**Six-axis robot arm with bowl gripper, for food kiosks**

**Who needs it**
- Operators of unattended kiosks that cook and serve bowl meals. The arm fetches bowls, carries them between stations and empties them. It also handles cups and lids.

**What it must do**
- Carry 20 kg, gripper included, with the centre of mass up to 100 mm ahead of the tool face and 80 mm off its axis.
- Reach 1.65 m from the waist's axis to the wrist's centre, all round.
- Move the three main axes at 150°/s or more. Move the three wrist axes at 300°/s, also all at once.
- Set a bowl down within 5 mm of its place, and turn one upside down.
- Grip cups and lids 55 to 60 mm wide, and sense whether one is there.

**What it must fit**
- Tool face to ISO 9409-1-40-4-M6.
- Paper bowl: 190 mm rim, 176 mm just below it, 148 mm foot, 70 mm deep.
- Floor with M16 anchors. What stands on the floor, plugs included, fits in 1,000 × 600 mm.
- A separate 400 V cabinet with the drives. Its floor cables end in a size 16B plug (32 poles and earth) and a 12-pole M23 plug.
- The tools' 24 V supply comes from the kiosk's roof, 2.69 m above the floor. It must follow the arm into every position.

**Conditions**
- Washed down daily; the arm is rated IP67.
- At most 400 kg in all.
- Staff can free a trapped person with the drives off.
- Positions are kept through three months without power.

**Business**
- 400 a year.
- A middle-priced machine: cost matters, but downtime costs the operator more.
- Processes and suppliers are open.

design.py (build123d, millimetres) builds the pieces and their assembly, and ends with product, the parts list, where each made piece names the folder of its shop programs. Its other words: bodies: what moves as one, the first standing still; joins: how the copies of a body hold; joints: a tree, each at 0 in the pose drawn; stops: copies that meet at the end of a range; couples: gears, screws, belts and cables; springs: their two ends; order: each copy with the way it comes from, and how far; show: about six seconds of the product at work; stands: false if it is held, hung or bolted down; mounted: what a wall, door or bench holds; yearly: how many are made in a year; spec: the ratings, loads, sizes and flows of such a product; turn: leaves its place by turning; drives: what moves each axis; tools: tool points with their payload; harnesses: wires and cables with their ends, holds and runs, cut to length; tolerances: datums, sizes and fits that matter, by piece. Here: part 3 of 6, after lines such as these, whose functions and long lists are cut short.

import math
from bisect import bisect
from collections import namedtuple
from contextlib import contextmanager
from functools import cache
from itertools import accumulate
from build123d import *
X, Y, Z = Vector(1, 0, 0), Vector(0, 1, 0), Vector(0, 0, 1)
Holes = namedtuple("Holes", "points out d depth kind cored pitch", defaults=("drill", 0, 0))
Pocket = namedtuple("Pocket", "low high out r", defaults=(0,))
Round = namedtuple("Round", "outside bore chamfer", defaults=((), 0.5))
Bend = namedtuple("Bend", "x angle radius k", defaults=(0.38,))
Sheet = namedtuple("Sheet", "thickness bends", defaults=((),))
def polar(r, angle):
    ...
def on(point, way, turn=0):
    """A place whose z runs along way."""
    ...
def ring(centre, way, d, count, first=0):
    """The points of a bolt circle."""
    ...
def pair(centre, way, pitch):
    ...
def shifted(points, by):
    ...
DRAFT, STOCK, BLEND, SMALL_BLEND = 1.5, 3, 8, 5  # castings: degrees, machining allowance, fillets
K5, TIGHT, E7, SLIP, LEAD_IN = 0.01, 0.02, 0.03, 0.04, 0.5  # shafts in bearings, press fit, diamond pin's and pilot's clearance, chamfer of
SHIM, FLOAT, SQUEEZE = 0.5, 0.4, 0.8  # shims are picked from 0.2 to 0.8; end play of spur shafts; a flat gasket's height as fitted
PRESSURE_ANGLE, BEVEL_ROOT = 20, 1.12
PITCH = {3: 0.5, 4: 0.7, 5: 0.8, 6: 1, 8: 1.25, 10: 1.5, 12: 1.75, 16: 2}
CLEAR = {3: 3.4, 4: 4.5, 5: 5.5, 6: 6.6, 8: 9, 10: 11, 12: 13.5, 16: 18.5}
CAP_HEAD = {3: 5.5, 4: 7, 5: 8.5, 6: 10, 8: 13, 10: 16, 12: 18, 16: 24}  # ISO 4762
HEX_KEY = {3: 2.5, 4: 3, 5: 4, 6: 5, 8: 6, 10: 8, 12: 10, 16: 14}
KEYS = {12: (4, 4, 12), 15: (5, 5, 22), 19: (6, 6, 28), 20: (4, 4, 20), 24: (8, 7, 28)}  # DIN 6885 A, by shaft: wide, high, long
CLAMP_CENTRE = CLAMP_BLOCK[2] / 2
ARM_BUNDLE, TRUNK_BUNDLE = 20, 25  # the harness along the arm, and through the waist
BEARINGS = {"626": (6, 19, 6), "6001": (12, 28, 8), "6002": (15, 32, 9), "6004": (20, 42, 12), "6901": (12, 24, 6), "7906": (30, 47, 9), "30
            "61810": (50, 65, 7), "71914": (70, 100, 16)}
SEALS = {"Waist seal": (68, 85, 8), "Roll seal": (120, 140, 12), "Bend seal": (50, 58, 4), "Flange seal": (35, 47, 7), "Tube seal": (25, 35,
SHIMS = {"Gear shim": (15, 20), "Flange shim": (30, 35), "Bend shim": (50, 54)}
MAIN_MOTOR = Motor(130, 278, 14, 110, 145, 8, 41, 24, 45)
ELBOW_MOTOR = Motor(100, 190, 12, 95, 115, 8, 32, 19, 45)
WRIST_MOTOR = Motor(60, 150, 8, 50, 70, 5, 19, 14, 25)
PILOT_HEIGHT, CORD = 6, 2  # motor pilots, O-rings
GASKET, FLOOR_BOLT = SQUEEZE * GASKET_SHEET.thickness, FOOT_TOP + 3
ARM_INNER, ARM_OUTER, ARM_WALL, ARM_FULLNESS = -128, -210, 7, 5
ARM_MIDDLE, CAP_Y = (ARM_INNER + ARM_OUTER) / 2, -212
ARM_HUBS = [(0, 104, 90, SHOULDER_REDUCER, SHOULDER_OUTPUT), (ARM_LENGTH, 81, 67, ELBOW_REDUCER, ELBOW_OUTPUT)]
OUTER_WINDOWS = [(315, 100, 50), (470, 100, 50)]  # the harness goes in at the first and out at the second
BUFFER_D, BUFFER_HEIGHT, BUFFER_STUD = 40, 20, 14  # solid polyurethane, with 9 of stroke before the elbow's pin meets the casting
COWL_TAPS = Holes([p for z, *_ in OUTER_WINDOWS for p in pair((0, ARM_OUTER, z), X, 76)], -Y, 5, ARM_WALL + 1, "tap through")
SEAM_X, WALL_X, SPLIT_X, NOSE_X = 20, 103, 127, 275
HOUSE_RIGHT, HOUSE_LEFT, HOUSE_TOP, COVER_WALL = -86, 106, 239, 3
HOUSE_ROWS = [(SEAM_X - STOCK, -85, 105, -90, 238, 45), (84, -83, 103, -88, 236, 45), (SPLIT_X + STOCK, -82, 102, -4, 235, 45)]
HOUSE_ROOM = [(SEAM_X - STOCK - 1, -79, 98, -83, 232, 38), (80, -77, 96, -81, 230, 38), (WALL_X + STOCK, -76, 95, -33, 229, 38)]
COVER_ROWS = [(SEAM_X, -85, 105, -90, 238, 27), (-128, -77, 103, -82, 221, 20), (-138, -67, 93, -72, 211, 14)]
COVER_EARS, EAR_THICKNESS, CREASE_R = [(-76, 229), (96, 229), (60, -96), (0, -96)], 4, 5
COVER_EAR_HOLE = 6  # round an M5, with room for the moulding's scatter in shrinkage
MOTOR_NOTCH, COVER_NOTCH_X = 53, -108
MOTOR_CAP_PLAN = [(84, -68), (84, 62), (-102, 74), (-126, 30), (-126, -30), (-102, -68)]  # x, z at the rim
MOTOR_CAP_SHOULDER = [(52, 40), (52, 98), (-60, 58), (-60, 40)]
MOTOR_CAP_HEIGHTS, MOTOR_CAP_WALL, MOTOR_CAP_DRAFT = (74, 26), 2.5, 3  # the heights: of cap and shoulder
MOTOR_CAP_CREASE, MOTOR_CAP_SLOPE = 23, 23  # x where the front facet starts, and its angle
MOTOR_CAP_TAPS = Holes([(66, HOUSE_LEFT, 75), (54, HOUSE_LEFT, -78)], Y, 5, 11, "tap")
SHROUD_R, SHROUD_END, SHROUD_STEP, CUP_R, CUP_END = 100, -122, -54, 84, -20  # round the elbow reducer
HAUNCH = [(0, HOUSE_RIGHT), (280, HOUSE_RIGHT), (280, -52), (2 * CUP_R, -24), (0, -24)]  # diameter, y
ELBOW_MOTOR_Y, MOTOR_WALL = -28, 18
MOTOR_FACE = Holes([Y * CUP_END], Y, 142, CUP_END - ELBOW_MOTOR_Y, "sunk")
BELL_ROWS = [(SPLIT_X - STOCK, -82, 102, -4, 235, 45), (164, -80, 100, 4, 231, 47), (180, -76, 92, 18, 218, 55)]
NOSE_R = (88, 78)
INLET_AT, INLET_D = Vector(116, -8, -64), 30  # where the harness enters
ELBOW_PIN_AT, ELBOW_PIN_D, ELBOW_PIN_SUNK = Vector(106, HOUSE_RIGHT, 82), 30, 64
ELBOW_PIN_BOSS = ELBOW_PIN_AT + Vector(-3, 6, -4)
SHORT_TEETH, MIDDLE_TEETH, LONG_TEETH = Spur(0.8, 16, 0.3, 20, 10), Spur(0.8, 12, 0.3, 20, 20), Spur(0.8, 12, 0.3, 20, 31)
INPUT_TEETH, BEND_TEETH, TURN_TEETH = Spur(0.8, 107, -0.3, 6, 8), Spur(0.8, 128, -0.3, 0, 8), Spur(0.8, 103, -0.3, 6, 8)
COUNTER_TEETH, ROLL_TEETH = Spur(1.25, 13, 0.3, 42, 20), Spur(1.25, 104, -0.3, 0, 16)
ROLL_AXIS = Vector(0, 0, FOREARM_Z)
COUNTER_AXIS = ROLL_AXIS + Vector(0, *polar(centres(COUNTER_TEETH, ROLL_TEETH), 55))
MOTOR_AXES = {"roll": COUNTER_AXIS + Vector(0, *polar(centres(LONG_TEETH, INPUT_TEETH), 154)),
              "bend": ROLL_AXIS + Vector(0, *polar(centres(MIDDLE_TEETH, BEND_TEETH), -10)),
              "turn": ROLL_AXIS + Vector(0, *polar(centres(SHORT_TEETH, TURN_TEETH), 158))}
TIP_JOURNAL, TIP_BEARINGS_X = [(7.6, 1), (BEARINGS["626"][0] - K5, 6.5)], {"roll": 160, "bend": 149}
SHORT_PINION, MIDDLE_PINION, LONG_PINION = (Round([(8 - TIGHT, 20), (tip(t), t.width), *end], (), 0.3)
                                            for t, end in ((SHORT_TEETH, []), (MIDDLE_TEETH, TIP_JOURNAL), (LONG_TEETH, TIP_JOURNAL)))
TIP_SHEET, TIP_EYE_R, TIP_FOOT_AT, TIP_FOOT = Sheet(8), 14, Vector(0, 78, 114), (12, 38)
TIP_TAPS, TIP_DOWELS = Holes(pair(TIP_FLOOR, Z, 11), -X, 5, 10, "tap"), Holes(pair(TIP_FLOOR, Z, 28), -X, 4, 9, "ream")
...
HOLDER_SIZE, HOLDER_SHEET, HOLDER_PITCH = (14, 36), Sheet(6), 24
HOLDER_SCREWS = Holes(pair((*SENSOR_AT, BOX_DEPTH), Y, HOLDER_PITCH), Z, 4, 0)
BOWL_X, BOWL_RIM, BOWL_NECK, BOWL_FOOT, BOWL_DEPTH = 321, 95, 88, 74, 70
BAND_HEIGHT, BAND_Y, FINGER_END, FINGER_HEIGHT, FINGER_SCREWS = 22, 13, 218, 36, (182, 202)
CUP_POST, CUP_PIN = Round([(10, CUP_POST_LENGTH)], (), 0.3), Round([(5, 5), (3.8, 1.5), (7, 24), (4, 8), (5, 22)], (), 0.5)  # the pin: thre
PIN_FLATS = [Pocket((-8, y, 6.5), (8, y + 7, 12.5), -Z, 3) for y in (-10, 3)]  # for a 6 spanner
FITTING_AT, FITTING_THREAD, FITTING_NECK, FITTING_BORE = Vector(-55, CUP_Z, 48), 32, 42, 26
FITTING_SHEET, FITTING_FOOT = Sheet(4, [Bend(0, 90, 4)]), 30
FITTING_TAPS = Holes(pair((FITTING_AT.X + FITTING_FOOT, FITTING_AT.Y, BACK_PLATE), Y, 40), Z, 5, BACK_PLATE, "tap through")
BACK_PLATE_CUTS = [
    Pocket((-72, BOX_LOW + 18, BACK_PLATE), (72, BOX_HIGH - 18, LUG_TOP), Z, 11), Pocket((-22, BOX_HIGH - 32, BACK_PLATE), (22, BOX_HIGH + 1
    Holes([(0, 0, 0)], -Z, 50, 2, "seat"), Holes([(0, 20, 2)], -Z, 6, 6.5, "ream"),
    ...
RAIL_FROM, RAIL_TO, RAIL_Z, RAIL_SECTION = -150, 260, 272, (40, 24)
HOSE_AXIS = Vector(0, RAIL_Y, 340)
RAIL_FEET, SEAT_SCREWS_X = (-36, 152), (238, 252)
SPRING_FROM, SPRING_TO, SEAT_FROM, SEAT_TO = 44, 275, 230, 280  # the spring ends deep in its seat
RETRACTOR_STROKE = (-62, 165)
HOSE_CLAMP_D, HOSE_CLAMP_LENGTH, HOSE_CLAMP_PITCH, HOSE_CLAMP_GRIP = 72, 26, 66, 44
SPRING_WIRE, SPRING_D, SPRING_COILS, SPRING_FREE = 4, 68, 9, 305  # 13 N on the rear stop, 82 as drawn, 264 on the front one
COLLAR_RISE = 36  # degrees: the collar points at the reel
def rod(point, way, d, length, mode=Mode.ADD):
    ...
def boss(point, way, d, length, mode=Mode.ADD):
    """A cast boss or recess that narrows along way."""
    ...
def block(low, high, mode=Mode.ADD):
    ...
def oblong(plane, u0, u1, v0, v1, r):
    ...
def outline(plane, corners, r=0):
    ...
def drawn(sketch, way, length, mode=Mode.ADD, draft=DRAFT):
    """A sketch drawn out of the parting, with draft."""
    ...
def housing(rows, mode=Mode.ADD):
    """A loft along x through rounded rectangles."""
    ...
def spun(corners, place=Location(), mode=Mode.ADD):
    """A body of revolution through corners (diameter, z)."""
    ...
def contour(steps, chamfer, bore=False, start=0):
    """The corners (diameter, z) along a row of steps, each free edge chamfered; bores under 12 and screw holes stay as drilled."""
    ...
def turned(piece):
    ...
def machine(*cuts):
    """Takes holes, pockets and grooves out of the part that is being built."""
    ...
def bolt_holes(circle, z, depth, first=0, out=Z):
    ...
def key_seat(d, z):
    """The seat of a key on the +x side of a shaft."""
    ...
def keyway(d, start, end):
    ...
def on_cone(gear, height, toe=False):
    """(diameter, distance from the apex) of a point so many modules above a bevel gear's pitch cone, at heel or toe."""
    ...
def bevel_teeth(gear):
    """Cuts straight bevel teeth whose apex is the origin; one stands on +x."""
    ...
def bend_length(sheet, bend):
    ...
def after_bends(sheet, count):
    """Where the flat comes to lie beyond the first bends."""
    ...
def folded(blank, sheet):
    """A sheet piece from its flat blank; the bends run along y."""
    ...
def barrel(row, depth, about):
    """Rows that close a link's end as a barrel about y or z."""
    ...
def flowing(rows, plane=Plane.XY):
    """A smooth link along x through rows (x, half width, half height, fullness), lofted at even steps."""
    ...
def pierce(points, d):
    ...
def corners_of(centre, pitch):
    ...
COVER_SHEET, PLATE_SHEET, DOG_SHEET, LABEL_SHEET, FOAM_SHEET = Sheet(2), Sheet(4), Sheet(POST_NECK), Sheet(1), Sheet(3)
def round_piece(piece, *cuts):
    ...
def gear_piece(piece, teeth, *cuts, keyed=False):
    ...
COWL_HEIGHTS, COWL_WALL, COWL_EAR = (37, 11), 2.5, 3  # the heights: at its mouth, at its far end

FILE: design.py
@cache
def make_window_cowl():
    """Covers an outer window. Its rim lies on z = 0, and the harness passes its mouth, at -y."""
    _, long, wide = OUTER_WINDOWS[0]
    ears, (high, low) = [(p.X, 0, COWL_EAR) for p in COWL_TAPS.points[:2]], COWL_HEIGHTS
    with BuildPart() as part:
        with BuildSketch():
            SlotCenterToCenter(2 * ears[1][0], 14)
        extrude(amount=COWL_EAR)
        for inset, mode in ((0, Mode.ADD), (COWL_WALL, Mode.SUBTRACT)):
            with BuildPart(mode=mode) as shell:
                y = long / 2 + 6 - inset
                extrude(outline(Plane.YZ, [(-y, 0), (y, 0), (y, low - inset), (-10, high - inset), (-y, high - inset)]), wide / 2 + 6 - inset, both=True)
                fillet([edge for edge in shell.edges() if edge.center().Z > 1], 7 - inset)
        mouth = ARM_BUNDLE / 2 + 1.5
        extrude(oblong(Plane.XZ.offset(long / 2), -mouth, mouth, -mouth, ARM_OUTER - CAP_Y + CLAMP_CENTRE + mouth, mouth - 0.5), 8, mode=Mode.SUBTRACT)
        machine(Holes(ears, Z, CLEAR[5], COWL_EAR))
    return part.part


def hub_cap_blank(hub):
    _, r, pocket, _, _ = ARM_HUBS[hub]
    with BuildSketch() as blank:
        Circle(r - 2)
        pierce(ring((0, 0, 0), Z, 2 * pocket + 12, 4, 45), CLEAR[5])
    return blank.sketch


@cache
def make_shoulder_cap():
    return folded(hub_cap_blank(0), COVER_SHEET)


@cache
def make_elbow_cap():
    return folded(hub_cap_blank(1), COVER_SHEET)


# ---------------------------------------------------------------- elbow

def reducer_drum(play=0, mode=Mode.ADD):
    spun([(0, SHROUD_END - STOCK), (2 * (SHROUD_R + play), SHROUD_END - STOCK), (2 * (SHROUD_R + play), SHROUD_STEP + play),
          (2 * (CUP_R + play), SHROUD_STEP + 8 + play), (2 * (CUP_R + play), CUP_END + play), (0, CUP_END + play)], on((0, 0, 0), Y), mode)


def reducer_room(mode=Mode.ADD):
    near, far, hole = ELBOW_MOTOR_Y - MOTOR_WALL - STOCK, ELBOW_MOTOR_Y + STOCK, ELBOW_MOTOR.pilot - 2 * STOCK
    spun([(0, SHROUD_END - STOCK), (180, SHROUD_END - STOCK), (180, SHROUD_END + 35), (144, SHROUD_END + 35), (144, near), (hole, near), (hole, far),
          (140, far), (140, CUP_END), (0, CUP_END)], on((0, 0, 0), Y), mode)


@cache
def house_skin():
    parting, length = SEAM_X - STOCK, SPLIT_X - SEAM_X + STOCK
    plane = Plane.YZ.offset(parting)
    with BuildPart() as part:
        housing(HOUSE_ROWS)
        for y, z in COVER_EARS:
            boss((parting, y, z), X, 18, 24)
        drawn(oblong(plane, 70, HOUSE_LEFT + 5, -87, 104, 4), X, 66)  # pad for the motor's cap
        drawn(oblong(plane, 90, HOUSE_LEFT + 5, 124, 192, 6), X, length)  # pads for the retractor's bracket
        drawn(oblong(plane, RAIL_Y - 44, RAIL_Y + 44, 205, HOUSE_TOP + 5, 6), X, length)
        drawn(oblong(plane, HOUSE_RIGHT - 4.5, -70, ELBOW_PIN_AT.Z - 22, ELBOW_PIN_AT.Z + 22, 5), X, length)
        boss((60, INLET_AT.Y, INLET_AT.Z), X, 46, INLET_AT.X + STOCK - 60)
        fillet(part.edges(Select.NEW), BLEND)
    return part.part


def house_room():
    with BuildPart() as room:
        housing(HOUSE_ROOM)
        with BuildPart(mode=Mode.SUBTRACT):
            spun(HAUNCH, on((0, 0, 0), Y))
            split(bisect_by=Plane.XY.offset(ELBOW_PIN_BOSS.Z), keep=Keep.BOTTOM)
    return room.part


@cache
def house_casting():
    with BuildPart() as part:
        add(house_skin())
        add(house_room(), mode=Mode.SUBTRACT)
        extrude(oblong(Plane.XZ.offset(-80), 0, MOTOR_NOTCH, -MOTOR_NOTCH, MOTOR_NOTCH, 6), 40, dir=Y, mode=Mode.SUBTRACT)
        rod(ELBOW_PIN_BOSS, Y, 46, ELBOW_PIN_SUNK + 2)
        for p in WRIST_MOTOR_TAPS.points:
            boss(p + X * (STOCK + 1), -X, 13, 2 * STOCK + 1)
        for p in WRIST_LEADS.points:
            boss(p + X * (STOCK + 1), -X, WRIST_MOTOR.side, 2 * STOCK + 1)
        reducer_drum()
        reducer_room(Mode.SUBTRACT)
    return part.part

@cache
def make_elbow_housing():
    with BuildPart() as part:
        add(house_casting())
        machine(*HOUSE_CUTS, MOTOR_FACE, ELBOW_LEAD, MOTOR_LANDS, WRIST_LEADS, *HOUSE_TAPS, HOUSE_MARK)
    return part.part


@cache
def motor_cap_body(wall=0):
    """With wall: the room inside."""
    rim, top = Plane.XZ.offset(-HOUSE_LEFT), HOUSE_LEFT + MOTOR_CAP_HEIGHTS[0]
    with BuildPart() as part:
        for corners, height in zip((MOTOR_CAP_PLAN, MOTOR_CAP_SHOULDER), MOTOR_CAP_HEIGHTS):
            with BuildPart() as body:
                with BuildSketch(rim, mode=Mode.PRIVATE) as plan:
                    add(outline(Plane.XY, corners))
                    if wall:
                        offset(amount=-wall)
                drawn(plan.sketch, Y, height - wall, draft=MOTOR_CAP_DRAFT)
                split(bisect_by=Plane((MOTOR_CAP_CREASE, top, 0), z_dir=polar(1, 90 - MOTOR_CAP_SLOPE)).offset(-wall), keep=Keep.BOTTOM)
                fillet([edge for edge in body.edges() if edge.center().Y > HOUSE_LEFT + 1], CREASE_R - wall)
    return part.part


@cache
def motor_cap_skin():
    with BuildPart() as part:
        add(motor_cap_body())
        for x, y, z in MOTOR_CAP_TAPS.points:
            drawn(oblong(Plane.XZ.offset(-y), x - 9, x + 9, *sorted((0, z + math.copysign(8, z))), 6), Y, EAR_THICKNESS)
    return part.part


@cache
def make_motor_cap():
    with BuildPart() as part:
        add(motor_cap_skin())
        add(motor_cap_body(MOTOR_CAP_WALL), mode=Mode.SUBTRACT)
        machine(Holes(MOTOR_CAP_TAPS.points, -Y, CLEAR[5], EAR_THICKNESS))
    return part.part


@cache
def cover_body(wall=0):
    """Flat facets with small radii on their creases. With wall: the room inside."""
    slant, sections = wall * math.tan(math.radians(22.5)), []
    for (x, y0, y1, z0, z1, corner), back in zip(COVER_ROWS, (0, slant, wall)):
        y0, y1, z0, z1, c = y0 + wall, y1 - wall, z0 + wall, z1 - wall, corner - wall + slant
        sections.append(outline(Plane.YZ.offset(x + back), [(y0 + c, z0), (y1 - c, z0), (y1, z0 + c), (y1, z1 - c), (y1 - c, z1), (y0 + c, z1), (y0, z1 - c), (y0, z0 + c)]).face())
    with BuildPart() as part:
        loft(sections, ruled=True)
        fillet([edge for edge in part.edges() if edge.center().X < SEAM_X - 1], CREASE_R - wall)
    return part.part


@cache
def cover_skin():
    with BuildPart() as part:
        add(cover_body())
        for y, z in COVER_EARS:
            boss((SEAM_X, y, z), -X, 20, EAR_THICKNESS)
    return part.part


@cache
def cover_notches():
    """The gaps round the reducer's drum and the elbow motor, which widen toward the seam."""
    lean, r = math.tan(math.radians(4)), SHROUD_R + 1.5
    with BuildPart() as gaps:
        with BuildSketch(Plane.XZ.offset(-SHROUD_END)):
            with BuildLine():
                u, v = polar(r, 94)
                wide = v + (SEAM_X - u) * lean
                Polyline((u, v), (SEAM_X, wide), (SEAM_X, -wide), (u, -v))
                ThreePointArc((u, -v), (-r, 0), (u, v))
            make_face()
        extrude(amount=CUP_END + 4 - SHROUD_END, dir=Y)
        split(bisect_by=Plane((SEAM_X, CUP_END + 2, 0), z_dir=(lean, -1, 0)))
        with BuildSketch(Plane.XZ.offset(-90)) as notch:
            wide = MOTOR_NOTCH + 4
            narrow = wide - (SEAM_X - COVER_NOTCH_X) * lean
            add(outline(Plane.XY, [(SEAM_X, -wide), (SEAM_X, wide), (COVER_NOTCH_X, narrow), (COVER_NOTCH_X, -narrow)]))
            fillet(notch.vertices().group_by(Axis.X)[0], 24)
        extrude(amount=40, dir=Y)
    return gaps.part


@cache
def make_rear_cover():
    with BuildPart() as part:
        add(cover_skin())
        add(cover_body(COVER_WALL), mode=Mode.SUBTRACT)
        add(cover_notches(), mode=Mode.SUBTRACT)
        machine(Holes(REAR_COVER_TAPS.points, X, COVER_EAR_HOLE, EAR_THICKNESS))
    return part.part


@cache
def bell_skin():
    with BuildPart() as part:
        housing(BELL_ROWS)
        spun([(0, SPLIT_X - STOCK), (2 * NOSE_R[0] + 2, SPLIT_X - STOCK), (2 * NOSE_R[0], 178), (2 * NOSE_R[1], NOSE_X + STOCK), (0, NOSE_X + STOCK)], on(ROLL_AXIS, X))
        boss(COUNTER_AXIS + X * 170, X, 42, 24)
        for z0, z1 in ((22, 66), (136, 168)):  # pads for the cable clamp and the cable bracket
            drawn(oblong(Plane.YZ.offset(SPLIT_X - STOCK), HOUSE_RIGHT - 4, -50, z0, z1, 6), X, 54)
        loft([oblong(Plane.YZ.offset(170), -60, 60, 26, 90, 12).face(), oblong(Plane.YZ.offset(262), -54, 54, 38, 86, 12).face()])  # keel under the nose
    return part.part


@cache
def bell_room():
    with BuildPart() as room:
        for axis, r, end in GEAR_ROOM:
            boss(axis + X * (SPLIT_X - STOCK), X, 2 * r + 2, end - SPLIT_X + STOCK)
        spun([(0, 170), (90, 170), (90, 252), (120, 252), (120, NOSE_X + STOCK), (0, NOSE_X + STOCK)], on(ROLL_AXIS, X))
        boss(MOTOR_AXES["roll"] + X * 179, -X, 25, 179 - TIP_BEARINGS_X["roll"] + STOCK, Mode.SUBTRACT)  # round the long pinion's bearing
    return room.part


@cache
def make_roll_housing():
    with BuildPart() as part:
        add(bell_skin())
        add(bell_room(), mode=Mode.SUBTRACT)
        machine(*BELL_CUTS, BELL_HOLES, BELL_HOLDING, *BELL_SINKS, BELL_MARK)
    return part.part


@cache
def make_short_pinion():
    return gear_piece(SHORT_PINION, SHORT_TEETH, PINION_HOLE)


@cache
def make_middle_pinion():
    return gear_piece(MIDDLE_PINION, MIDDLE_TEETH, PINION_HOLE)


TIP_EYE = Vector(MOTOR_AXES["bend"].Y, MOTOR_AXES["bend"].Z)
TIP_BRACKET_CUTS = [*tip_seat(TIP_EYE, -Z), *(Holes([(y, z, 0) for _, y, z in holes.points], -Z, d, TIP_SHEET.thickness + past, kind)
                                              for holes, d, past, kind in ((TIP_TAPS, CLEAR[5], 0, "drill"), (TIP_DOWELS, 4, 1, "ream")))]


def pinion_bracket_blank():
    (_, y, z), (wide, long) = TIP_FOOT_AT, TIP_FOOT
    with BuildSketch() as blank:
        with BuildLine():
            above, below = (TIP_EYE + polar(TIP_EYE_R, angle) for angle in (140, 280))
            Polyline(above, (y - wide, z + long / 2), (y + wide / 2, z + long / 2), (y + wide / 2, z - long / 2), (y - wide, z - long / 2), below)
            ThreePointArc(below, TIP_EYE - X * TIP_EYE_R, above)
        make_face()
        fillet(blank.vertices().group_by(Axis.X)[-1] + blank.vertices().group_by(Axis.Y)[-1].sort_by(Axis.X)[:1], 6)
    return blank.sketch


@cache
def make_pinion_bracket():
    """Reaches in between bend wheel and roll wheel, with the bearing of the middle pinion."""
    with BuildPart() as part:
        add(folded(pinion_bracket_blank(), TIP_SHEET))
        machine(*TIP_BRACKET_CUTS)
    return part.part


@cache
def make_long_pinion():
    return gear_piece(LONG_PINION, LONG_TEETH, PINION_HOLE)


@cache
def make_input_wheel():
    return gear_piece(INPUT_WHEEL, INPUT_TEETH, keyed=True)


@cache
def make_turn_wheel():
    return gear_piece(TURN_WHEEL, TURN_TEETH, keyed=True)


@cache
def make_bend_wheel():
    return gear_piece(BEND_WHEEL, BEND_TEETH, keyed=True)


COUNTER_KEY_Z, TUBE_KEYS_Z, BAR_KEYS_Z = 35, (20, 474), (15, 521)
ROLL_WHEEL_HOLES = bolt_holes(ROLL_BOLTS, 7, 9, out=-Z)
JOURNAL_TAPS = Holes(ring((0, 0, 0), Z, *ROLL_BOLTS[:2]), -Z, 6, 13, "tap")
JOURNAL_CUTS = [JOURNAL_TAPS, Holes(ring((0, 0, 76), Z, *FOREARM_BOLTS[:2]), -Z, 15, 9, "sunk"), bolt_holes(FOREARM_BOLTS, 85, 16, out=-Z)]


@cache
def make_countershaft():
    return gear_piece(COUNTERSHAFT, COUNTER_TEETH, key_seat(12, COUNTER_KEY_Z))


@cache
def make_countershaft_spacer():
    return round_piece(COUNTER_SPACER)


@cache
def make_roll_wheel():
    return gear_piece(ROLL_WHEEL, ROLL_TEETH, ROLL_WHEEL_HOLES)


@cache
def make_journal():
    """The forearm's steel journal; M70 x 2 at its rear end, for the nut that preloads its bearings."""
    return round_piece(JOURNAL, *JOURNAL_CUTS)


@cache
def make_bend_tube():
    return round_piece(BEND_TUBE, *(key_seat(20, z) for z in TUBE_KEYS_Z))


@cache
def make_turn_bar():
    return round_piece(TURN_BAR, *(key_seat(12, z) for z in BAR_KEYS_Z))


# ---------------------------------------------------------------- forearm and wrist

@cache
def forearm_skin():
    with BuildPart() as part:
        add(flowing(FOREARM_ROWS))
        drawn(oblong(Plane.XY.offset(40), PAD_X - 25, PAD_X + 25, -15, 15, 14), Z, PAD_TOP + STOCK - 40)
        fillet(part.edges(Select.NEW), BLEND)
        sides = [(x, [(half - 14, -27), (half - 0.5, -16), (half, 0), (half - 0.5, 16), (half - 14, 27)]) for x, half in FOREARM_FLATS]
        loft([outline(Plane.YZ.offset(x), side + [(-y, -z) for y, z in side]).face() for x, side in sides], ruled=True)
    return part.part


def forearm_room(prints=0):
    """The cored bore, flat under the pad."""
    (d0, x0), (d1, x1) = FOREARM_ROOM[0], FOREARM_ROOM[-1]
    with BuildPart() as room:
        spun([(0, x0 - prints), (d0, x0 - prints), *FOREARM_ROOM[1:-1], (d1, x1 + prints), (0, x1 + prints)], on((0, 0, 0), X))
        block((PAD_X - 20, -50, PAD_TOP - 17), (PAD_X + 20, 50, PAD_TOP), Mode.SUBTRACT)
    return room.part


@cache
def make_forearm():
    with BuildPart() as part:
        add(forearm_skin())
        add(forearm_room(), mode=Mode.SUBTRACT)
        machine(*FOREARM_CUTS, FOREARM_MARK)
    return part.part


@cache
def fork_skin():
    lean = math.tan(math.radians(DRAFT))
    with BuildPart() as part:
        add(flowing([*FORK_ROWS[:-1], *barrel(FORK_ROWS[-1], -FORK_R, "y")[::-1]]))
        throat = [(x, -z) for x, z in FORK_THROAT[:0:-1]] + FORK_THROAT
        loft([oblong(Plane.XY.offset(z), x, 90, -FORK_GAP - abs(z) * lean, FORK_GAP + abs(z) * lean, 3).face() for x, z in throat], ruled=True, mode=Mode.SUBTRACT)
        for way in (Z, -Z):  # pad for the witness plate
            drawn(oblong(Plane.XY, MARK_X - 13, MARK_X + 13, 60, MARK_Y + 3, 3), way, 24)
        for at, out in FORK_PLUGS:
            spun([(0, -9), (30, -9), (28, 2), (0, 3)], on(at, out))
    return part.part


def fork_room():
    """Oil rooms above and below the shafts."""
    with BuildPart() as room:
        for z0, z1 in ((21, 45), (-45, -21)):
            drawn(oblong(Plane.YZ.offset(FORK_REAR - STOCK), -38, 38, z0, z1, 9), X, 112)
        extrude(oblong(Plane.XY, FORK_FLOOR + 16, -88, -24, 24, 8), 30, both=True)
    return room.part


@cache
def make_wrist_fork():
    with BuildPart() as part:
        add(fork_skin())
        add(fork_room(), mode=Mode.SUBTRACT)
        machine(*FORK_CUTS, RETAINER_TAPS, FORK_MARK)
    return part.part


def wrist_cover_plan():
    with BuildSketch() as plan:
        with BuildLine():
            u, v = polar(WRIST_COVER_R, 95)
            Polyline((u, v), (COVER_SEAM + 1, 54), (COVER_SEAM + 1, -54), (u, -v))
            ThreePointArc((u, -v), (WRIST_COVER_R, 0), (u, v))
        make_face()
        fillet(plan.vertices().group_by(Axis.X)[0], 10)
    return plan.sketch


WRIST_BOSS, WRIST_RIB = (74, 3), (66, 16)  # across, high; long, wide
WRIST_COVER_CUTS = [Holes([(0, 0, 0)], -Z, 96, 4, "sunk"), Holes([(*p, 0) for p in WRIST_COVER_HOLES], -Z, CLEAR[4], WRIST_COVER_HEIGHT),
                    Holes([(*p, WRIST_COVER_HEIGHT) for p in WRIST_COVER_HOLES], Z, 8, 4, "sunk"),
                    Holes([(0, 0, WRIST_COVER_HEIGHT + WRIST_BOSS[1])], Z, 28, 2.5, "sunk")]


def wrist_boss_plan(grow=0):
    """The boss on the bend axis, with its rib toward the forearm."""
    with BuildSketch() as plan:
        Circle(WRIST_BOSS[0] / 2 + grow)
        with Locations((-WRIST_RIB[0] / 2, 0)):
            SlotCenterToCenter(WRIST_RIB[0], WRIST_RIB[1] + 2 * grow)
        if not grow:
            fillet([v for v in plan.vertices() if -WRIST_RIB[0] + 1 < v.X < 0], 6)
    return plan.sketch


@cache
def make_wrist_cover():
    with BuildPart() as part:
        extrude(wrist_cover_plan(), WRIST_COVER_HEIGHT, dir=Z)
        fillet(part.edges().group_by(Axis.Z)[-1], 3)
        extrude(Pos(0, 0, WRIST_COVER_HEIGHT) * wrist_boss_plan(), WRIST_BOSS[1], dir=Z)
        machine(*WRIST_COVER_CUTS)
    return part.part


RETAINER_SHEET, SHIM_SHEET = Sheet(3), Sheet(SHIM)


def wrist_gasket_blank():
    with BuildSketch() as blank:
        add(wrist_cover_plan())
        pierce([(0, 0)], CROWN_ROOM)
        pierce(WRIST_COVER_HOLES, CLEAR[4])
    return blank.sketch


@cache
def make_wrist_gasket():
    return folded(wrist_gasket_blank(), WRIST_GASKET_SHEET)


def witness_blank():
    with BuildSketch() as blank:
        RectangleRounded(*MARK_SIZE, 7)
        pierce([(0, p.Z) for p in MARK_TAPS.points], CLEAR[3])
    return blank.sketch


@cache
def make_witness_plate():
    return folded(witness_blank(), COVER_SHEET)


RETAINER_SINKS = Holes([(y, z, RETAINER_SHEET.thickness) for _, y, z in RETAINER_TAPS.points], Z, 9, 2.25, "countersink")


def retainer_blank():
    with BuildSketch() as blank:
        RectangleRounded(2 * (PINION_Y + TRANSFER_ROOM - 1), 2 * (TRANSFER_ROOM - 1), 19)
        pierce([(0, 0)], 23)
        pierce([(-PINION_Y, 0), (PINION_Y, 0)], GEAR_HUB + 4)
    return blank.sketch


@cache
def make_bearing_retainer():
    with BuildPart() as part:
        add(folded(retainer_blank(), RETAINER_SHEET))
        machine(Holes(RETAINER_SINKS.points, Z, CLEAR[4], RETAINER_SHEET.thickness), RETAINER_SINKS)
    return part.part


@cache
def make_tube_gear():
    return gear_piece(TUBE_GEAR, TUBE_TEETH, keyed=True)


@cache
def make_bar_gear():
    return gear_piece(BAR_GEAR, BAR_TEETH, keyed=True)


@cache
def make_bend_gear():
    return gear_piece(BEND_GEAR, BEND_GEAR_TEETH, keyed=True)


@cache
def make_turn_gear():
    return gear_piece(TURN_GEAR, TURN_GEAR_TEETH, keyed=True)


def pinion_corners():
    """The bevel pinion's outside, from its toe to the end of its shaft."""
    toe = on_cone(PINION_TEETH, 1, True)
    return [toe, (PINION_HEEL, toe[1] * PINION_HEEL / toe[0]), (PINION_HEEL, PINION_BACK), (PINION_SHANK.outside[0][0], PINION_BACK),
            *contour(PINION_SHANK.outside, PINION_SHANK.chamfer, start=PINION_BACK)[2:]]


def idler_corners():
    """The idler's outside, from its tail to its thread."""
    (bore, _, width), toe, root = BEARINGS["6901"], on_cone(IDLER_TEETH, 1, True), on_cone(IDLER_TEETH, -BEVEL_ROOT - 0.1)
    tail = contour([(bore - TIGHT, width), (TAIL_D, toe[1] - IDLER_TAIL)], IDLER_SHANK.chamfer, start=IDLER_TAIL - width)[:-2]
    return [*tail, (TAIL_D, toe[1]), toe, on_cone(IDLER_TEETH, 1), root, (root[0], IDLER_BACK), (IDLER_SHANK.outside[0][0], IDLER_BACK),
            *contour(IDLER_SHANK.outside, IDLER_SHANK.chamfer, start=IDLER_BACK)[2:]]


def bevel_shaft(corners, teeth, key_z):
    """A bevel pinion that is one with its shaft."""
    with BuildPart() as part:
        spun([(0, corners[0][1]), *corners, (0, corners[-1][1])])
        bevel_teeth(teeth)
        machine(key_seat(BEVEL_SHAFT, key_z))
    return part.part


@cache
def make_bevel_pinion():
    return bevel_shaft(pinion_corners(), PINION_TEETH, PINION_KEY_Z)


@cache
def make_idler_pinion():
    return bevel_shaft(idler_corners(), IDLER_TEETH, IDLER_KEY_Z)


def flange_wheel_corners():
    """The flange wheel's outside and bore, from its toe to its back."""
    toe, heel, back, seat = on_cone(FLANGE_TEETH, 1, True), on_cone(FLANGE_TEETH, 1), FLANGE_BEARINGS_X[0] - SHIM, SPINDLE_X - SHIM
    root = on_cone(FLANGE_TEETH, -BEVEL_ROOT - 0.1)
    return ([toe, heel, root, (root[0], back - 1.5), (38, back - 1.5), (38, back)],
            [(34.5, toe[1]), (34.5, WHEEL_DISH), *contour([(10, seat - WHEEL_DISH), (30 + TIGHT, back - seat)], 0.3, True, WHEEL_DISH)])


@cache
def make_flange_wheel():
    outside, bore = flange_wheel_corners()
    with BuildPart() as part:
        spun(outside + bore[::-1])
        bevel_teeth(FLANGE_TEETH)
        machine(*WHEEL_HOLES)
    return part.part


CROWN_HOLES = Holes([(*p, CROWN_BACK - PINION_Y) for p in HUB_BOLTS], Z, CLEAR[6], CROWN_BACK - CROWN_WEB)
CROWN_HUB_D = GEAR_HUB - SLIP


def crown_corners():
    """The bevel wheel's section, from the hub's nose round to its back."""
    toe, heel = on_cone(CROWN_TEETH, 1, True), on_cone(CROWN_TEETH, 1)
    hub, web, back = (z - PINION_Y for z in (CROWN_HUB + SHIM, CROWN_WEB, CROWN_BACK))
    return [(BEVEL_SHAFT, hub), (CROWN_HUB_D, hub), (CROWN_HUB_D, web), (toe[0], web), toe, heel, (heel[0], back), (BEVEL_SHAFT, back)]


@cache
def make_bevel_wheel():
    with BuildPart() as part:
        spun(crown_corners())
        bevel_teeth(CROWN_TEETH)
        keyway(BEVEL_SHAFT, CROWN_HUB - PINION_Y, CROWN_BACK - PINION_Y)
        machine(CROWN_HOLES)
    return part.part


@cache
def make_pinion_spacer():
    return round_piece(PINION_SPACER)


def wheel_shim_blank():
    with BuildSketch() as blank:
        Circle(14.7)
        pierce(WHEEL_BOLTS, CLEAR[5])
    return blank.sketch


@cache
def make_wheel_shim():
    """Sets the flange wheel's mesh."""
    return folded(wheel_shim_blank(), SHIM_SHEET)


def hub_shim_blank():
    with BuildSketch() as blank:
        Circle(BEND_HUB.outside[-1][0] / 2)
        pierce([(0, 0)], CROWN_HUB_D + 0.5)
        pierce(CROWN_HOLES.points, CROWN_HOLES.d)
    return blank.sketch


@cache
def make_hub_shim():
    """Sets the bevel wheel's mesh."""
    return folded(hub_shim_blank(), SHIM_SHEET)


BEND_HUB_HOLES, TRUNNION_HOLES = Holes([(*p, 32 - SHIM) for p in HUB_BOLTS], Z, CLEAR[6], 30 - SHIM), bolt_holes(TRUNNION_BOLTS, 22, 19, 45)


@cache
def make_bend_hub():
    return round_piece(BEND_HUB, BEND_HUB_HOLES)


@cache
def make_trunnion():
    return round_piece(TRUNNION, TRUNNION_HOLES)


def tilt_plan():
    with BuildSketch(Plane.XZ) as plan:
        with BuildLine():
            Polyline((0, -TILT_R), (TILT_FRONT, -TILT_R), (TILT_FRONT, TILT_R), (0, TILT_R))
            ThreePointArc((0, TILT_R), (-TILT_R, 0), (0, -TILT_R))
        make_face()
    return plan.sketch


@cache
def make_tilt_housing():
    with BuildPart() as part:
        extrude(tilt_plan(), TILT_HALF, both=True)
        machine(*TILT_CUTS)
    return part.part


@cache
def make_tool_flange():
    return round_piece(TOOL_FLANGE, *TOOL_FLANGE_CUTS, FLANGE_MARK)


def flange_cap_plan():
    return oblong(Plane.XY, -TILT_HALF, TILT_HALF, -TILT_R, TILT_R, 8)


@cache
def make_flange_cap():
    """The cartridge that holds the flange's bearings and seal."""
    with BuildPart() as part:
        turned(FLANGE_CAP)
        extrude(flange_cap_plan(), CAP_LENGTH, mode=Mode.INTERSECT)
        machine(FLANGE_CAP_HOLES, CAP_MARK)
    return part.part


# ---------------------------------------------------------------- gripper

def box_plan(inset=0):
    return oblong(Plane.XY, inset - BOX_WIDTH / 2, BOX_WIDTH / 2 - inset, BOX_LOW + inset, BOX_HIGH - inset, 14 - inset)


@cache
def make_gripper_plate():
    with BuildPart() as part:
        extrude(box_plan(), BACK_PLATE)
        extrude(box_plan(PLATE_INSET), LUG_TOP)
        machine(*BACK_PLATE_CUTS, *BOX_TAPS)
    return part.part


@cache
def box_skin(inset=0):
    with BuildPart() as part:
        drawn(box_plan(inset), Z, BOX_SHELL - inset, draft=BOX_DRAFT)
        fillet(part.edges().group_by(Axis.Z)[-1], 10 - inset)
    return part.part


def notch_plan(plane, grow=0):
    """The hose fitting's neck, which widens toward the box's rim at -y."""
    r, depth = FITTING_NECK / 2 + grow, FITTING_AT.Z - BOX_SEAT
    with BuildSketch(plane) as plan:
        with BuildLine():
            u, v = polar(r, 4)
            wide = u + (depth + v) * math.tan(math.radians(4))
            Polyline((-u, v), (-wide, -depth), (wide, -depth), (u, v))
            ThreePointArc((u, v), (0, r), (-u, v))
        make_face()
    return plan.sketch


def box_notch():
    with BuildPart() as notch:
        extrude(notch_plan(Plane(FITTING_AT - Z * BOX_SEAT, -Y, -X), 0.5), 20, dir=-X)
    return notch.part


@cache
def box_moulding():
    with BuildPart() as part:
        add(box_skin())
        add(box_skin(BOX_WALL), mode=Mode.SUBTRACT)
        floor = Plane.XY.offset(BOX_SHELL - BOX_WALL - 1)
        drawn(oblong(floor, -47, 47, -20, 20, 3), Z, BOX_WALL + 1, Mode.SUBTRACT)
        for y in (CUP_Z + s * (CUP_PIN_PITCH - CUP_STROKE) / 2 for s in (-1, 1)):
            drawn(oblong(floor, -5, 5, y - 9.5, y + 9.5, 4.5), Z, BOX_WALL + 1, Mode.SUBTRACT)
        machine(Holes([(*SENSOR_AT, BOX_SHELL)], Z, CLEAR[8], BOX_WALL), Holes(shifted(HOLDER_SCREWS.points, -Z * BOX_SEAT), Z, CLEAR[4], BOX_WALL))
        add(box_notch(), mode=Mode.SUBTRACT)
    return part.part

@cache
def make_gripper_box():
    with BuildPart() as part:
        add(box_moulding())
        machine(*BOX_HOLES)
    return part.part


def box_panel_blank():
    return oblong(Plane.XY, -116, 116, 5, BOX_SHELL - 13, 3)


@cache
def make_gripper_panel():
    return folded(box_panel_blank(), LABEL_SHEET)


FITTING_BEND = bend_length(FITTING_SHEET, FITTING_SHEET.bends[0]) / 2 - 2 * FITTING_SHEET.thickness  # what the flat adds to a leg's outside length
FITTING_BRACKET = Plane((FITTING_AT.X - FITTING_BEND, FITTING_AT.Y, BOX_SEAT), -X, Z).location


def fitting_bracket_blank():
    foot, eye = -FITTING_FOOT - FITTING_BEND, FITTING_AT.Z - BOX_SEAT + FITTING_BEND
    with BuildSketch() as blank:
        add(oblong(Plane.XY, foot - 9, eye + 25, -30, 30, 6))
        pierce([(eye, 0)], FITTING_THREAD + 0.5)
        pierce([(foot, p.Y - FITTING_AT.Y) for p in FITTING_TAPS.points], CLEAR[5])
    return blank.sketch


@cache
def make_fitting_bracket():
    return folded(fitting_bracket_blank(), FITTING_SHEET)


HOLDER_TAP = Holes([Z * HOLDER_SHEET.thickness], Z, SENSOR_THREAD[0], HOLDER_SHEET.thickness, "tap through", pitch=1)
HOLDER_HOLES = Holes(pair(Z * HOLDER_SHEET.thickness, Y, HOLDER_PITCH), Z, CLEAR[4], HOLDER_SHEET.thickness)


def sensor_holder_blank():
    with BuildSketch() as blank:
        RectangleRounded(*HOLDER_SIZE, 5)
    return blank.sketch


@cache
def make_sensor_holder():
    with BuildPart() as part:
        add(folded(sensor_holder_blank(), HOLDER_SHEET))
        machine(HOLDER_TAP, HOLDER_HOLES)
    return part.part


FINGER_BAR = 2 * (BAND_Y - JAW_Y)
FINGER_TAPS = Holes([(FINGER_BAR / 2, 0, x - JAW_TOP) for x in FINGER_SCREWS], X, 6, FINGER_BAR, "tap through")
FINGER_ROOT = 14
ROOT_TAPS = Holes(pair((FINGER_BAR / 2, 0, -FINGER_ROOT / 2), Y, 20), X, 5, FINGER_BAR, "tap through")


@cache
def make_finger_bar():
    with BuildPart() as part:
        block((-FINGER_BAR / 2, -FINGER_HEIGHT / 2, -FINGER_ROOT), (FINGER_BAR / 2, FINGER_HEIGHT / 2, FINGER_END - JAW_TOP))
        machine(FINGER_TAPS, ROOT_TAPS)
    return part.part


# The finger's band: a straight tab, a knee, then rolled to the bowl's neck
BAND_THICKNESS, BAND_KNEE, BAND_START, BAND_WRAP = 6, 12, 172, 133
BAND_FLAT = 8
KNEE_OFF, KNEE_REACH = (r + BAND_THICKNESS + BAND_KNEE for r in (BAND_Y, BOWL_NECK))
KNEE_ANGLE = round(math.degrees(math.acos(KNEE_OFF / KNEE_REACH) - math.atan(BAND_FLAT / KNEE_REACH)), 1)
KNEE_AT = BOWL_X - math.sqrt(KNEE_REACH ** 2 + BAND_FLAT ** 2 - KNEE_OFF ** 2) - BAND_START
KNEE_LENGTH = math.radians(KNEE_ANGLE) * (BAND_KNEE + 0.43 * BAND_THICKNESS)
WRAP_LENGTH = math.radians(BAND_WRAP) * (BOWL_NECK + 0.5 * BAND_THICKNESS)
BAND_SHEET = Sheet(BAND_THICKNESS, [Bend(KNEE_AT + KNEE_LENGTH / 2, KNEE_ANGLE, BAND_KNEE, 0.43), Bend(KNEE_AT + KNEE_LENGTH + BAND_FLAT + WRAP_LENGTH / 2, -BAND_WRAP, BOWL_NECK, 0.5)])


def band_blank():
    with BuildSketch() as blank:
        add(oblong(Plane.XY, 0, KNEE_AT + KNEE_LENGTH + BAND_FLAT + WRAP_LENGTH + 8, -BAND_HEIGHT / 2, BAND_HEIGHT / 2, 4))
        pierce([(x - BAND_START, 0) for x in FINGER_SCREWS], CLEAR[6])
    return blank.sketch


@cache
def make_bowl_finger():
    return folded(band_blank(), BAND_SHEET)


CUP_POST_TAPS = [Holes([(0, 0, 0)], -Z, 4, 11, "tap"), Holes([(0, 0, CUP_POST_LENGTH)], Z, 4, 11, "tap")]


@cache
def make_gripper_post():
    return round_piece(CUP_POST, *CUP_POST_TAPS)


@cache
def make_cup_pin():
    """M5 at its foot."""
    return round_piece(CUP_PIN, *PIN_FLATS)


# ---------------------------------------------------------------- hose retractor

# The bracket's blank lies with x up the elbow's side and y forward
SADDLE_SHEET = Sheet(3, [Bend(HOUSE_TOP - 3 + math.radians(45) * (3 + 0.38 * 3), -90, 3)])
SADDLE = Plane((0, HOUSE_LEFT, 0), Z, Y).location
SADDLE_PLAN = [(112, 124), (100, 50), (222, -62), (348, -62), (348, 124)]
SADDLE_WINDOW = [(142, 44), (216, 40), (214, -24)]
CARRIER_Z, CARRIER_WIDTH, CARRIER_FROM = HOUSE_TOP + 3, 80, -58
CARRIER_SHEET = Sheet(5, [Bend(204, 22, 5), Bend(318, -44, 5)])
CARRIER = Pos(0, RAIL_Y, CARRIER_Z)
GUIDE_AT, GUIDE_PITCH, CARRIER_END = Pos(352, -26) * Rot(0, 0, -22), 30, 382  # the guide is turned toward the bow of the hose
FOOT_HEIGHT = RAIL_Z - CARRIER_Z - CARRIER_SHEET.thickness


def saddle_blank():
    to_flat = (SADDLE * after_bends(SADDLE_SHEET, 1)).inverse()
    with BuildSketch() as blank:
        add(outline(Plane.XY, SADDLE_PLAN, 8))
        add(outline(Plane.XY, SADDLE_WINDOW, 4), mode=Mode.SUBTRACT)
        pierce([(z, x) for x, _, z in SIDE_TAPS.points], CLEAR[6])
        pierce([(to_flat * Pos(p)).position for p in TOP_TAPS.points], 7)
        pierce([(to_flat * Pos(RAIL_FEET[0], RAIL_Y, HOUSE_TOP)).position], 14)
    return blank.sketch


@cache
def make_retractor_bracket():
    return folded(saddle_blank(), SADDLE_SHEET)


def carrier_blank():
    with BuildSketch() as blank:
        add(oblong(Plane.XY, CARRIER_FROM, 176, -CARRIER_WIDTH / 2, CARRIER_WIDTH / 2, 8))
        add(oblong(Plane.XY, 0, CARRIER_END, -28, 28, 8))
        add(oblong(Plane.XY, 328, CARRIER_END, -46, 0, 8))
        pierce([(x, 0) for x in RAIL_FEET] + shifted(TOP_TAPS.points, -Y * RAIL_Y), CLEAR[6])
        pierce([(GUIDE_AT * Pos(p)).position for p in GUIDE_FOOT_TAPS.points], CLEAR[6])
    return blank.sketch


@cache
def make_retractor_carrier():
    return folded(carrier_blank(), CARRIER_SHEET)


RAIL = Pos(0, RAIL_Y, RAIL_Z)
RAIL_TOP, HOSE_HEIGHT = RAIL_SECTION[1], HOSE_AXIS.Z - RAIL_Z
CARRIAGE_FROM = -56
RAIL_STOPS_X = (CARRIAGE_FROM + RETRACTOR_STROKE[0] - 5, SPRING_FROM + RETRACTOR_STROKE[1] + 5)  # screw heads that end the carriage's way
RAIL_FOOT_TAPS = Holes([(x, 0, 0) for x in RAIL_FEET], -Z, 6, 14, "tap")
SEAT_TAPS = Holes([(x, 0, RAIL_TOP) for x in SEAT_SCREWS_X], -Z, 6, 17, "tap through")
RAIL_SEAT_HOLES, RAIL_SEAT_SINKS = Holes(SEAT_TAPS.points, Z, CLEAR[6], RAIL_TOP), Holes([(x, 0, 0) for x in SEAT_SCREWS_X], -Z, 11, 7.5, "sunk")
RAIL_STOP_TAPS = Holes([(x, 12, RAIL_TOP) for x in RAIL_STOPS_X], Z, 6, 12, "tap")
RAIL_GROOVE = (3, 10, 16)  # deep, from, to
# The reel pulls far beside the rail, where a plain slide would bind. So the carriage rolls on two blocks of a size 12 miniature ball guide,
# with the sizes of MGN12H, whose track is screwed to the rail's far side
TRACK_SIZE, TRACK_SCREWS, TRACK_PITCH, TRACK_SINK = (320, 12, 8), 13, 25, 4.5
BLOCK_SIZE, BLOCK_TOP, BLOCK_PITCH, BLOCK_SCREWS = (45.4, 27, 10), 13, 46, (20, 20)
BLOCKS_AT = on(((CARRIAGE_FROM + SPRING_FROM) / 2, -RAIL_SECTION[0] / 2, TRACK_SIZE[1] / 2), -Y)
TRACK, BLOCKS = BLOCKS_AT * Pos(sum(RETRACTOR_STROKE) / 2, 0), [BLOCKS_AT * Pos(p) for p in pair((0, 0, 0), X, BLOCK_PITCH)]
TRACK_HOLES = [X * (TRACK_PITCH * (k - (TRACK_SCREWS - 1) / 2)) for k in range(TRACK_SCREWS)]
TRACK_TAPS = Holes([(TRACK * Pos(p)).position for p in TRACK_HOLES], -Y, 3, 10, "tap")
BLOCK_TAPS = Holes([(*p, BLOCK_TOP) for p in corners_of((0, 0), BLOCK_SCREWS)], Z, 3, 3.5, "tap")


def rail_corners():
    w, (deep, low, high) = RAIL_SECTION[0] / 2, RAIL_GROOVE
    return [(w, 0), (w, low), (w - deep, low), (w - deep, high), (w, high), (w, RAIL_TOP), (-w, RAIL_TOP), (-w, 0)]


@cache
def make_retractor_rail():
    with BuildPart() as part:
        extrude(outline(Plane.YZ.offset(RAIL_FROM), rail_corners()), RAIL_TO - RAIL_FROM, dir=X)
        machine(RAIL_FOOT_TAPS, RAIL_SEAT_SINKS, RAIL_STOP_TAPS, RAIL_SEAT_HOLES, TRACK_TAPS)
    return part.part


RAIL_FOOT = Round([(40, FOOT_HEIGHT)], [(CLEAR[6], FOOT_HEIGHT)], 1)


@cache
def make_rail_foot():
    return round_piece(RAIL_FOOT)


CAP_MOUTH = RAIL_FROM + 20


@cache
def cap_skin():
    with BuildPart() as part:
        drawn(oblong(Plane.YZ.offset(CAP_MOUTH), -27, 27, -9, RAIL_TOP + 11, 7), -X, 54)
        fillet(part.edges().group_by(Axis.X)[0], 4)
    return part.part


@cache
def make_rail_cap():
    """Its bore is 1 smaller than the rail both ways."""
    half = RAIL_SECTION[0] / 2 - 0.5
    with BuildPart() as part:
        add(cap_skin())
        drawn(oblong(Plane.YZ.offset(CAP_MOUTH), -half, half, 0.5, RAIL_TOP - 0.5, 0), -X, CAP_MOUTH - RAIL_FROM, Mode.SUBTRACT, 0.75)
        drawn(oblong(Plane.YZ.offset(RAIL_FROM), 3 - half, half - 3, 2, RAIL_TOP - 2, 4), -X, 26, Mode.SUBTRACT)
    return part.part


CARRIAGE_HALF, CARRIAGE_TOP, CARRIAGE_PLAY = 42, HOSE_HEIGHT - HOSE_CLAMP_D / 2, 1
RING_CLAMP = Pos(SPRING_FROM - HOSE_CLAMP_LENGTH / 2, 0, CARRIAGE_TOP)
# The collar's bracket is an angle on the carriage, with x toward the far side; it passes inside the lower arm
COLLAR_SHEET, COLLAR_REACH = Sheet(6, [Bend(0, 90, 6)]), 94
COLLAR_CLAMP = after_bends(COLLAR_SHEET, 1) * Pos(COLLAR_REACH, 0, COLLAR_SHEET.thickness) * Rot(0, 0, 90 - COLLAR_RISE)
COLLAR_BRACKET = Pos(-42, -156, CARRIAGE_TOP) * Rot(0, 0, -90)
COLLAR_PLAN = [(-135, -18), (COLLAR_REACH - 10, -18), (COLLAR_REACH + 27, -33), (COLLAR_REACH + 40, -17), (COLLAR_REACH - 24, 30), (-135, 30)]


def hose_clamp_taps(place, depth):
    return Holes([(place * Pos(p)).position for p in pair((0, 0, 0), Y, HOSE_CLAMP_PITCH)], place.z_axis.direction, 6, depth, "tap through")


CARRIAGE_LOW, CARRIAGE_DECK = (TRACK_SIZE[1] - BLOCK_SIZE[1]) / 2, 12
CARRIAGE_LEG, CARRIAGE_SLOT = CARRIAGE_HALF - RAIL_SECTION[0] / 2 - BLOCK_TOP, RAIL_SECTION[0] / 2 + CARRIAGE_PLAY
CARRIAGE_CUTS = [Pocket((CARRIAGE_FROM - 12, start, low), (SPRING_FROM + 12, end, high), -Z, 11) for start, end, low, high in (
    (CARRIAGE_LEG - CARRIAGE_HALF, CARRIAGE_HALF + 12, CARRIAGE_LOW, CARRIAGE_TOP - CARRIAGE_DECK),
    (-CARRIAGE_SLOT, CARRIAGE_SLOT, CARRIAGE_TOP - CARRIAGE_DECK, RAIL_TOP + CARRIAGE_PLAY))]
CARRIAGE_HOLES = Holes([(at * Pos(p) * Pos(Z * CARRIAGE_LEG)).position for at in BLOCKS for p in BLOCK_TAPS.points], -Y, CLEAR[3], CARRIAGE_LEG)
RING_TAPS, COLLAR_TAPS = hose_clamp_taps(RING_CLAMP, CARRIAGE_DECK)._replace(kind="tap"), hose_clamp_taps(COLLAR_CLAMP, COLLAR_SHEET.thickness)
COLLAR_BRACKET_TAPS = RING_TAPS._replace(points=[(x, -31, CARRIAGE_TOP) for x in (-48, -26)])


@cache
def make_hose_carriage():
    """Its leg is screwed to the ball blocks. Its deck passes clear over the rail, and carries both clamps of the hose from the roof."""
    with BuildPart() as part:
        block((CARRIAGE_FROM, -CARRIAGE_HALF, CARRIAGE_LOW), (SPRING_FROM, CARRIAGE_HALF, CARRIAGE_TOP))
        fillet(part.edges().filter_by(Axis.Z), 5)
        machine(*CARRIAGE_CUTS, RING_TAPS, COLLAR_BRACKET_TAPS, CARRIAGE_HOLES)
    return part.part


def collar_blank():
    with BuildSketch() as blank:
        add(outline(Plane.XY, COLLAR_PLAN, 4))
        pierce([(COLLAR_BRACKET.inverse() * Pos(p)).position for p in COLLAR_BRACKET_TAPS.points], CLEAR[6])
    return blank.sketch


@cache
def make_collar_bracket():
    with BuildPart() as part:
        add(folded(collar_blank(), COLLAR_SHEET))
        machine(COLLAR_TAPS)
    return part.part


SEAT_D, SEAT_BLEND, SEAT_LUG = 84, 10, (18, 18, 11)  # the lug: long, wide, high
SEAT_TOP = HOSE_HEIGHT + SEAT_D / 2
SEAT_STEP = Pocket((SEAT_FROM - 4, -34, SEAT_TOP), (SEAT_TO - SEAT_LUG[0], 34, SEAT_TOP + SEAT_LUG[2]), Z, 11)
SEAT_CUTS = [Holes([(SEAT_TO, 0, HOSE_HEIGHT)], X, 66, 1, "sunk"), Holes([(SEAT_TO - 1, 0, HOSE_HEIGHT)], X, 56, SEAT_TO - SEAT_FROM, "sunk")]
SEAT_POCKET = Holes([(SEAT_FROM, 0, HOSE_HEIGHT)], -X, SPRING_D + 2, SPRING_TO - SEAT_FROM, "sunk", 56)


def seat_plan(grow=0):
    with BuildSketch(Plane.YZ.offset(SEAT_FROM)) as plan:
        for z, d in ((HOSE_HEIGHT, SEAT_D), (SEAT_TOP + SEAT_LUG[2] - SEAT_LUG[1] / 2, SEAT_LUG[1])):
            with Locations(Pos(0, z) * Rot(0, 0, -90)):
                Circle(d / 2 + grow)
        add(oblong(Plane.XY, -30 - grow, 30 + grow, RAIL_TOP - grow, HOSE_HEIGHT, 4 + grow))
        if grow < SEAT_BLEND:
            fillet([v for v in plan.vertices() if v.Y > RAIL_TOP + 8], SEAT_BLEND - grow)
    return plan.sketch


@cache
def make_spring_seat():
    with BuildPart() as part:
        extrude(seat_plan(), SEAT_TO - SEAT_FROM, dir=X)
        fillet(part.edges().group_by(Axis.X)[-1], 4)
        machine(*SEAT_CUTS, SEAT_POCKET, SEAT_STEP, SEAT_TAPS)
    return part.part


GUIDE_HEIGHT = 44
GUIDE = CARRIER * after_bends(CARRIER_SHEET, 2) * GUIDE_AT * Pos(0, 0, CARRIER_SHEET.thickness)
GUIDE_PROFILE = [(70, -62), (88, -62), (88, -44), (76, -42), (76, 12), (80, 14), (80, 24), (68, 50), (64, 50), (64, -40)]
GUIDE_CREST = [(-61, 79), (-61, 97), (-47, 97), (-41, 87), (10, 85), (10, 79)]  # where its two halves close


@cache
def make_retractor_spring():
    return sleeve(SPRING_D - 2 * SPRING_WIRE, SPRING_D, SPRING_TO - SPRING_FROM)


# ---------------------------------------------------------------- bought parts

@cache
def sleeve(bore, d, length):
    with BuildPart() as part:
        spun([(bore, 0), (d, 0), (d, length), (bore, length)])
    return part.part


def hexagon(across, z, height, mode=Mode.ADD):
    with BuildSketch(Plane.XY.offset(z)) as section:
        RegularPolygon(across / 2, 6, major_radius=False)
    extrude(section.sketch, height, mode=mode)


@cache
def screw(standard, d, length):
    shank = [(0, -length), (d - PITCH[d], -length), (d, PITCH[d] / 2 - length)]
    head, key = {"ISO4762": ([(d, 0), (CAP_HEAD[d], 0), (CAP_HEAD[d], 0.9 * d), (CAP_HEAD[d] - 0.2 * d, d)], HEX_KEY[d]),
                 "ISO7380": ([(d, 0), (1.9 * d, 0), (1.9 * d, 0.1 * d), (1.5 * d, 0.4 * d), (0.9 * d, 0.55 * d)], 0.6 * d),
                 "ISO10642": ([(d, -0.62 * d), (2.24 * d, 0)], 0.6 * d)}[standard]
    with BuildPart() as part:
        spun([*shank, *head, (0, head[-1][1])])
        hexagon(key, head[-1][1], -0.4 * d, Mode.SUBTRACT)
    return part.part


@cache
def make_set_screw():
    with BuildPart() as part:
        spun([(0, -16), (5.5, -16), (8, -14.75), (8, 0), (0, 0)])
        hexagon(4, 0, -5, Mode.SUBTRACT)
    return part.part


@cache
def make_thumb_screw():
    with BuildPart() as part:
        spun([(0, -8), (4, -8), (4, 0), (15, 0), (16, 0.5), (16, 3), (15, 3.5), (0, 3.5)])
    return part.part


@cache
def make_elbow_buffer():
    with BuildPart() as part:
        rod((0, 0, 0), Z, BUFFER_D, BUFFER_HEIGHT)
        fillet(part.edges().sort_by(Axis.Z)[-1], 2)
        rod((0, 0, 0), -Z, 8, BUFFER_STUD)
    return part.part


@cache
def make_floor_bolt():  # without its end in the kiosk's floor
    with BuildPart() as part:
        rod((0, 0, 0), -Z, 16, FLOOR_BOLT)
        hexagon(24, 0, 10)
    return part.part


@cache
def make_floor_washer():
    return sleeve(17, 30, 3)


@cache
def nut(d, across, height):
    with BuildPart() as part:
        hexagon(across, 0, height)
        rod((0, 0, 0), Z, d, height, Mode.SUBTRACT)
    return part.part


@cache
def dowel(d, length):
    return round_piece(Round([(d, length)], (), d / 10))


@cache
def diamond_pin(d, length):
    """Its upper half is ground to e7 and relieved along x, so that two narrow lands locate along y only."""
    with BuildPart() as part:
        add(dowel(d + K5, length))
        with BuildSketch(mode=Mode.PRIVATE) as head:
            Circle((d - E7) / 2)
            add(outline(Plane.XY, [(0.4 * d, 0), (0, 0.62 * d), (-0.4 * d, 0), (0, -0.62 * d)]), mode=Mode.INTERSECT)
        with BuildSketch(Plane.XY.offset(length / 2)):
            Circle(d)
            add(head.sketch, mode=Mode.SUBTRACT)
        extrude(amount=length / 2, mode=Mode.SUBTRACT)
    return part.part


@cache
def o_ring(bore):
    with BuildPart() as part:
        Torus((bore + CORD) / 2, CORD / 2)
    return part.part


@cache
def bearing_ring(size, inner):  # without balls and cage
    bore, d, width = BEARINGS[size]
    race = bore + 0.32 * (d - bore)
    return sleeve(bore, race, width) if inner else sleeve(race + 0.06, d, width)


def shim(name):
    bore, d = SHIMS[name]
    return sleeve(bore + 0.1, d - 0.1, SHIM)


@cache
def make_end_washer():
    return sleeve(9, 28, 3)


@cache
def make_finger_washer():
    return sleeve(CLEAR[6], 22, 2)


@cache
def lip_seal(name):
    """As sold: the jacket is over its seat's size, the lip under its shaft's."""
    bore, d, width = SEALS[name]
    with BuildPart() as part:
        spun([(bore + 1.5, 0), (d + 0.3, 0), (d + 0.3, width), (bore + 1.5, width), (bore - 0.6, 0.6 * width), (bore - 0.6, 0.4 * width)])
    return part.part


def feather(key, place):
    wide, high, long = key
    extrude(place * oblong(Plane.YZ, -wide / 2, wide / 2, -long / 2, long / 2, wide / 2 - 0.01), high)


@cache
def parallel_key(shaft):
    with BuildPart() as part:
        feather(KEYS[shaft], Location())
    return part.part


def motor_sockets(motor):
    """The mouths of the power and the resolver socket, z outward; a main motor has one hybrid socket for both."""
    if motor is WRIST_MOTOR:
        return [on((x, 0, -motor.length - 10), -Z) for x in (12, -12)]
    return [on((motor.side / 2 + 11, y, 30 - motor.length), X) for y in ((0,) if motor is MAIN_MOTOR else (14, -14))]


MOTOR_PLUG_D, MOTOR_PLUG_RISE, MOTOR_PLUG_TAIL = 27, 18, 40


@cache
def make_motor_plug():
    """Angled, in a white boot. The socket's mouth is at z = 0, and the bundle leaves along y."""
    with BuildPart() as part:
        spun([(MOTOR_PLUG_D - 8.6, -10), (MOTOR_PLUG_D, -10), (MOTOR_PLUG_D, 0), (32, 0), (32, MOTOR_PLUG_RISE + 16), (0, MOTOR_PLUG_RISE + 16), (0, 0.5), (MOTOR_PLUG_D - 8.6, 0.5)])
        fillet(part.edges().sort_by(Axis.Z)[-1], 12)
        spun([(0, 0), (27, 0), (24, MOTOR_PLUG_TAIL - 3), (21, MOTOR_PLUG_TAIL), (0, MOTOR_PLUG_TAIL)], on(Z * MOTOR_PLUG_RISE, Y))
    return part.part


def motor_bore(motor):
    return 2.55 * motor.notch


def motor_stack(motor):
    """Where stator, brake and resolver lie in the case: (z, length)."""
    return [(-round(motor.length * end), round(motor.length * long)) for end, long in ((0.6, 0.48), (0.8, 0.17), (0.93, 0.1))]
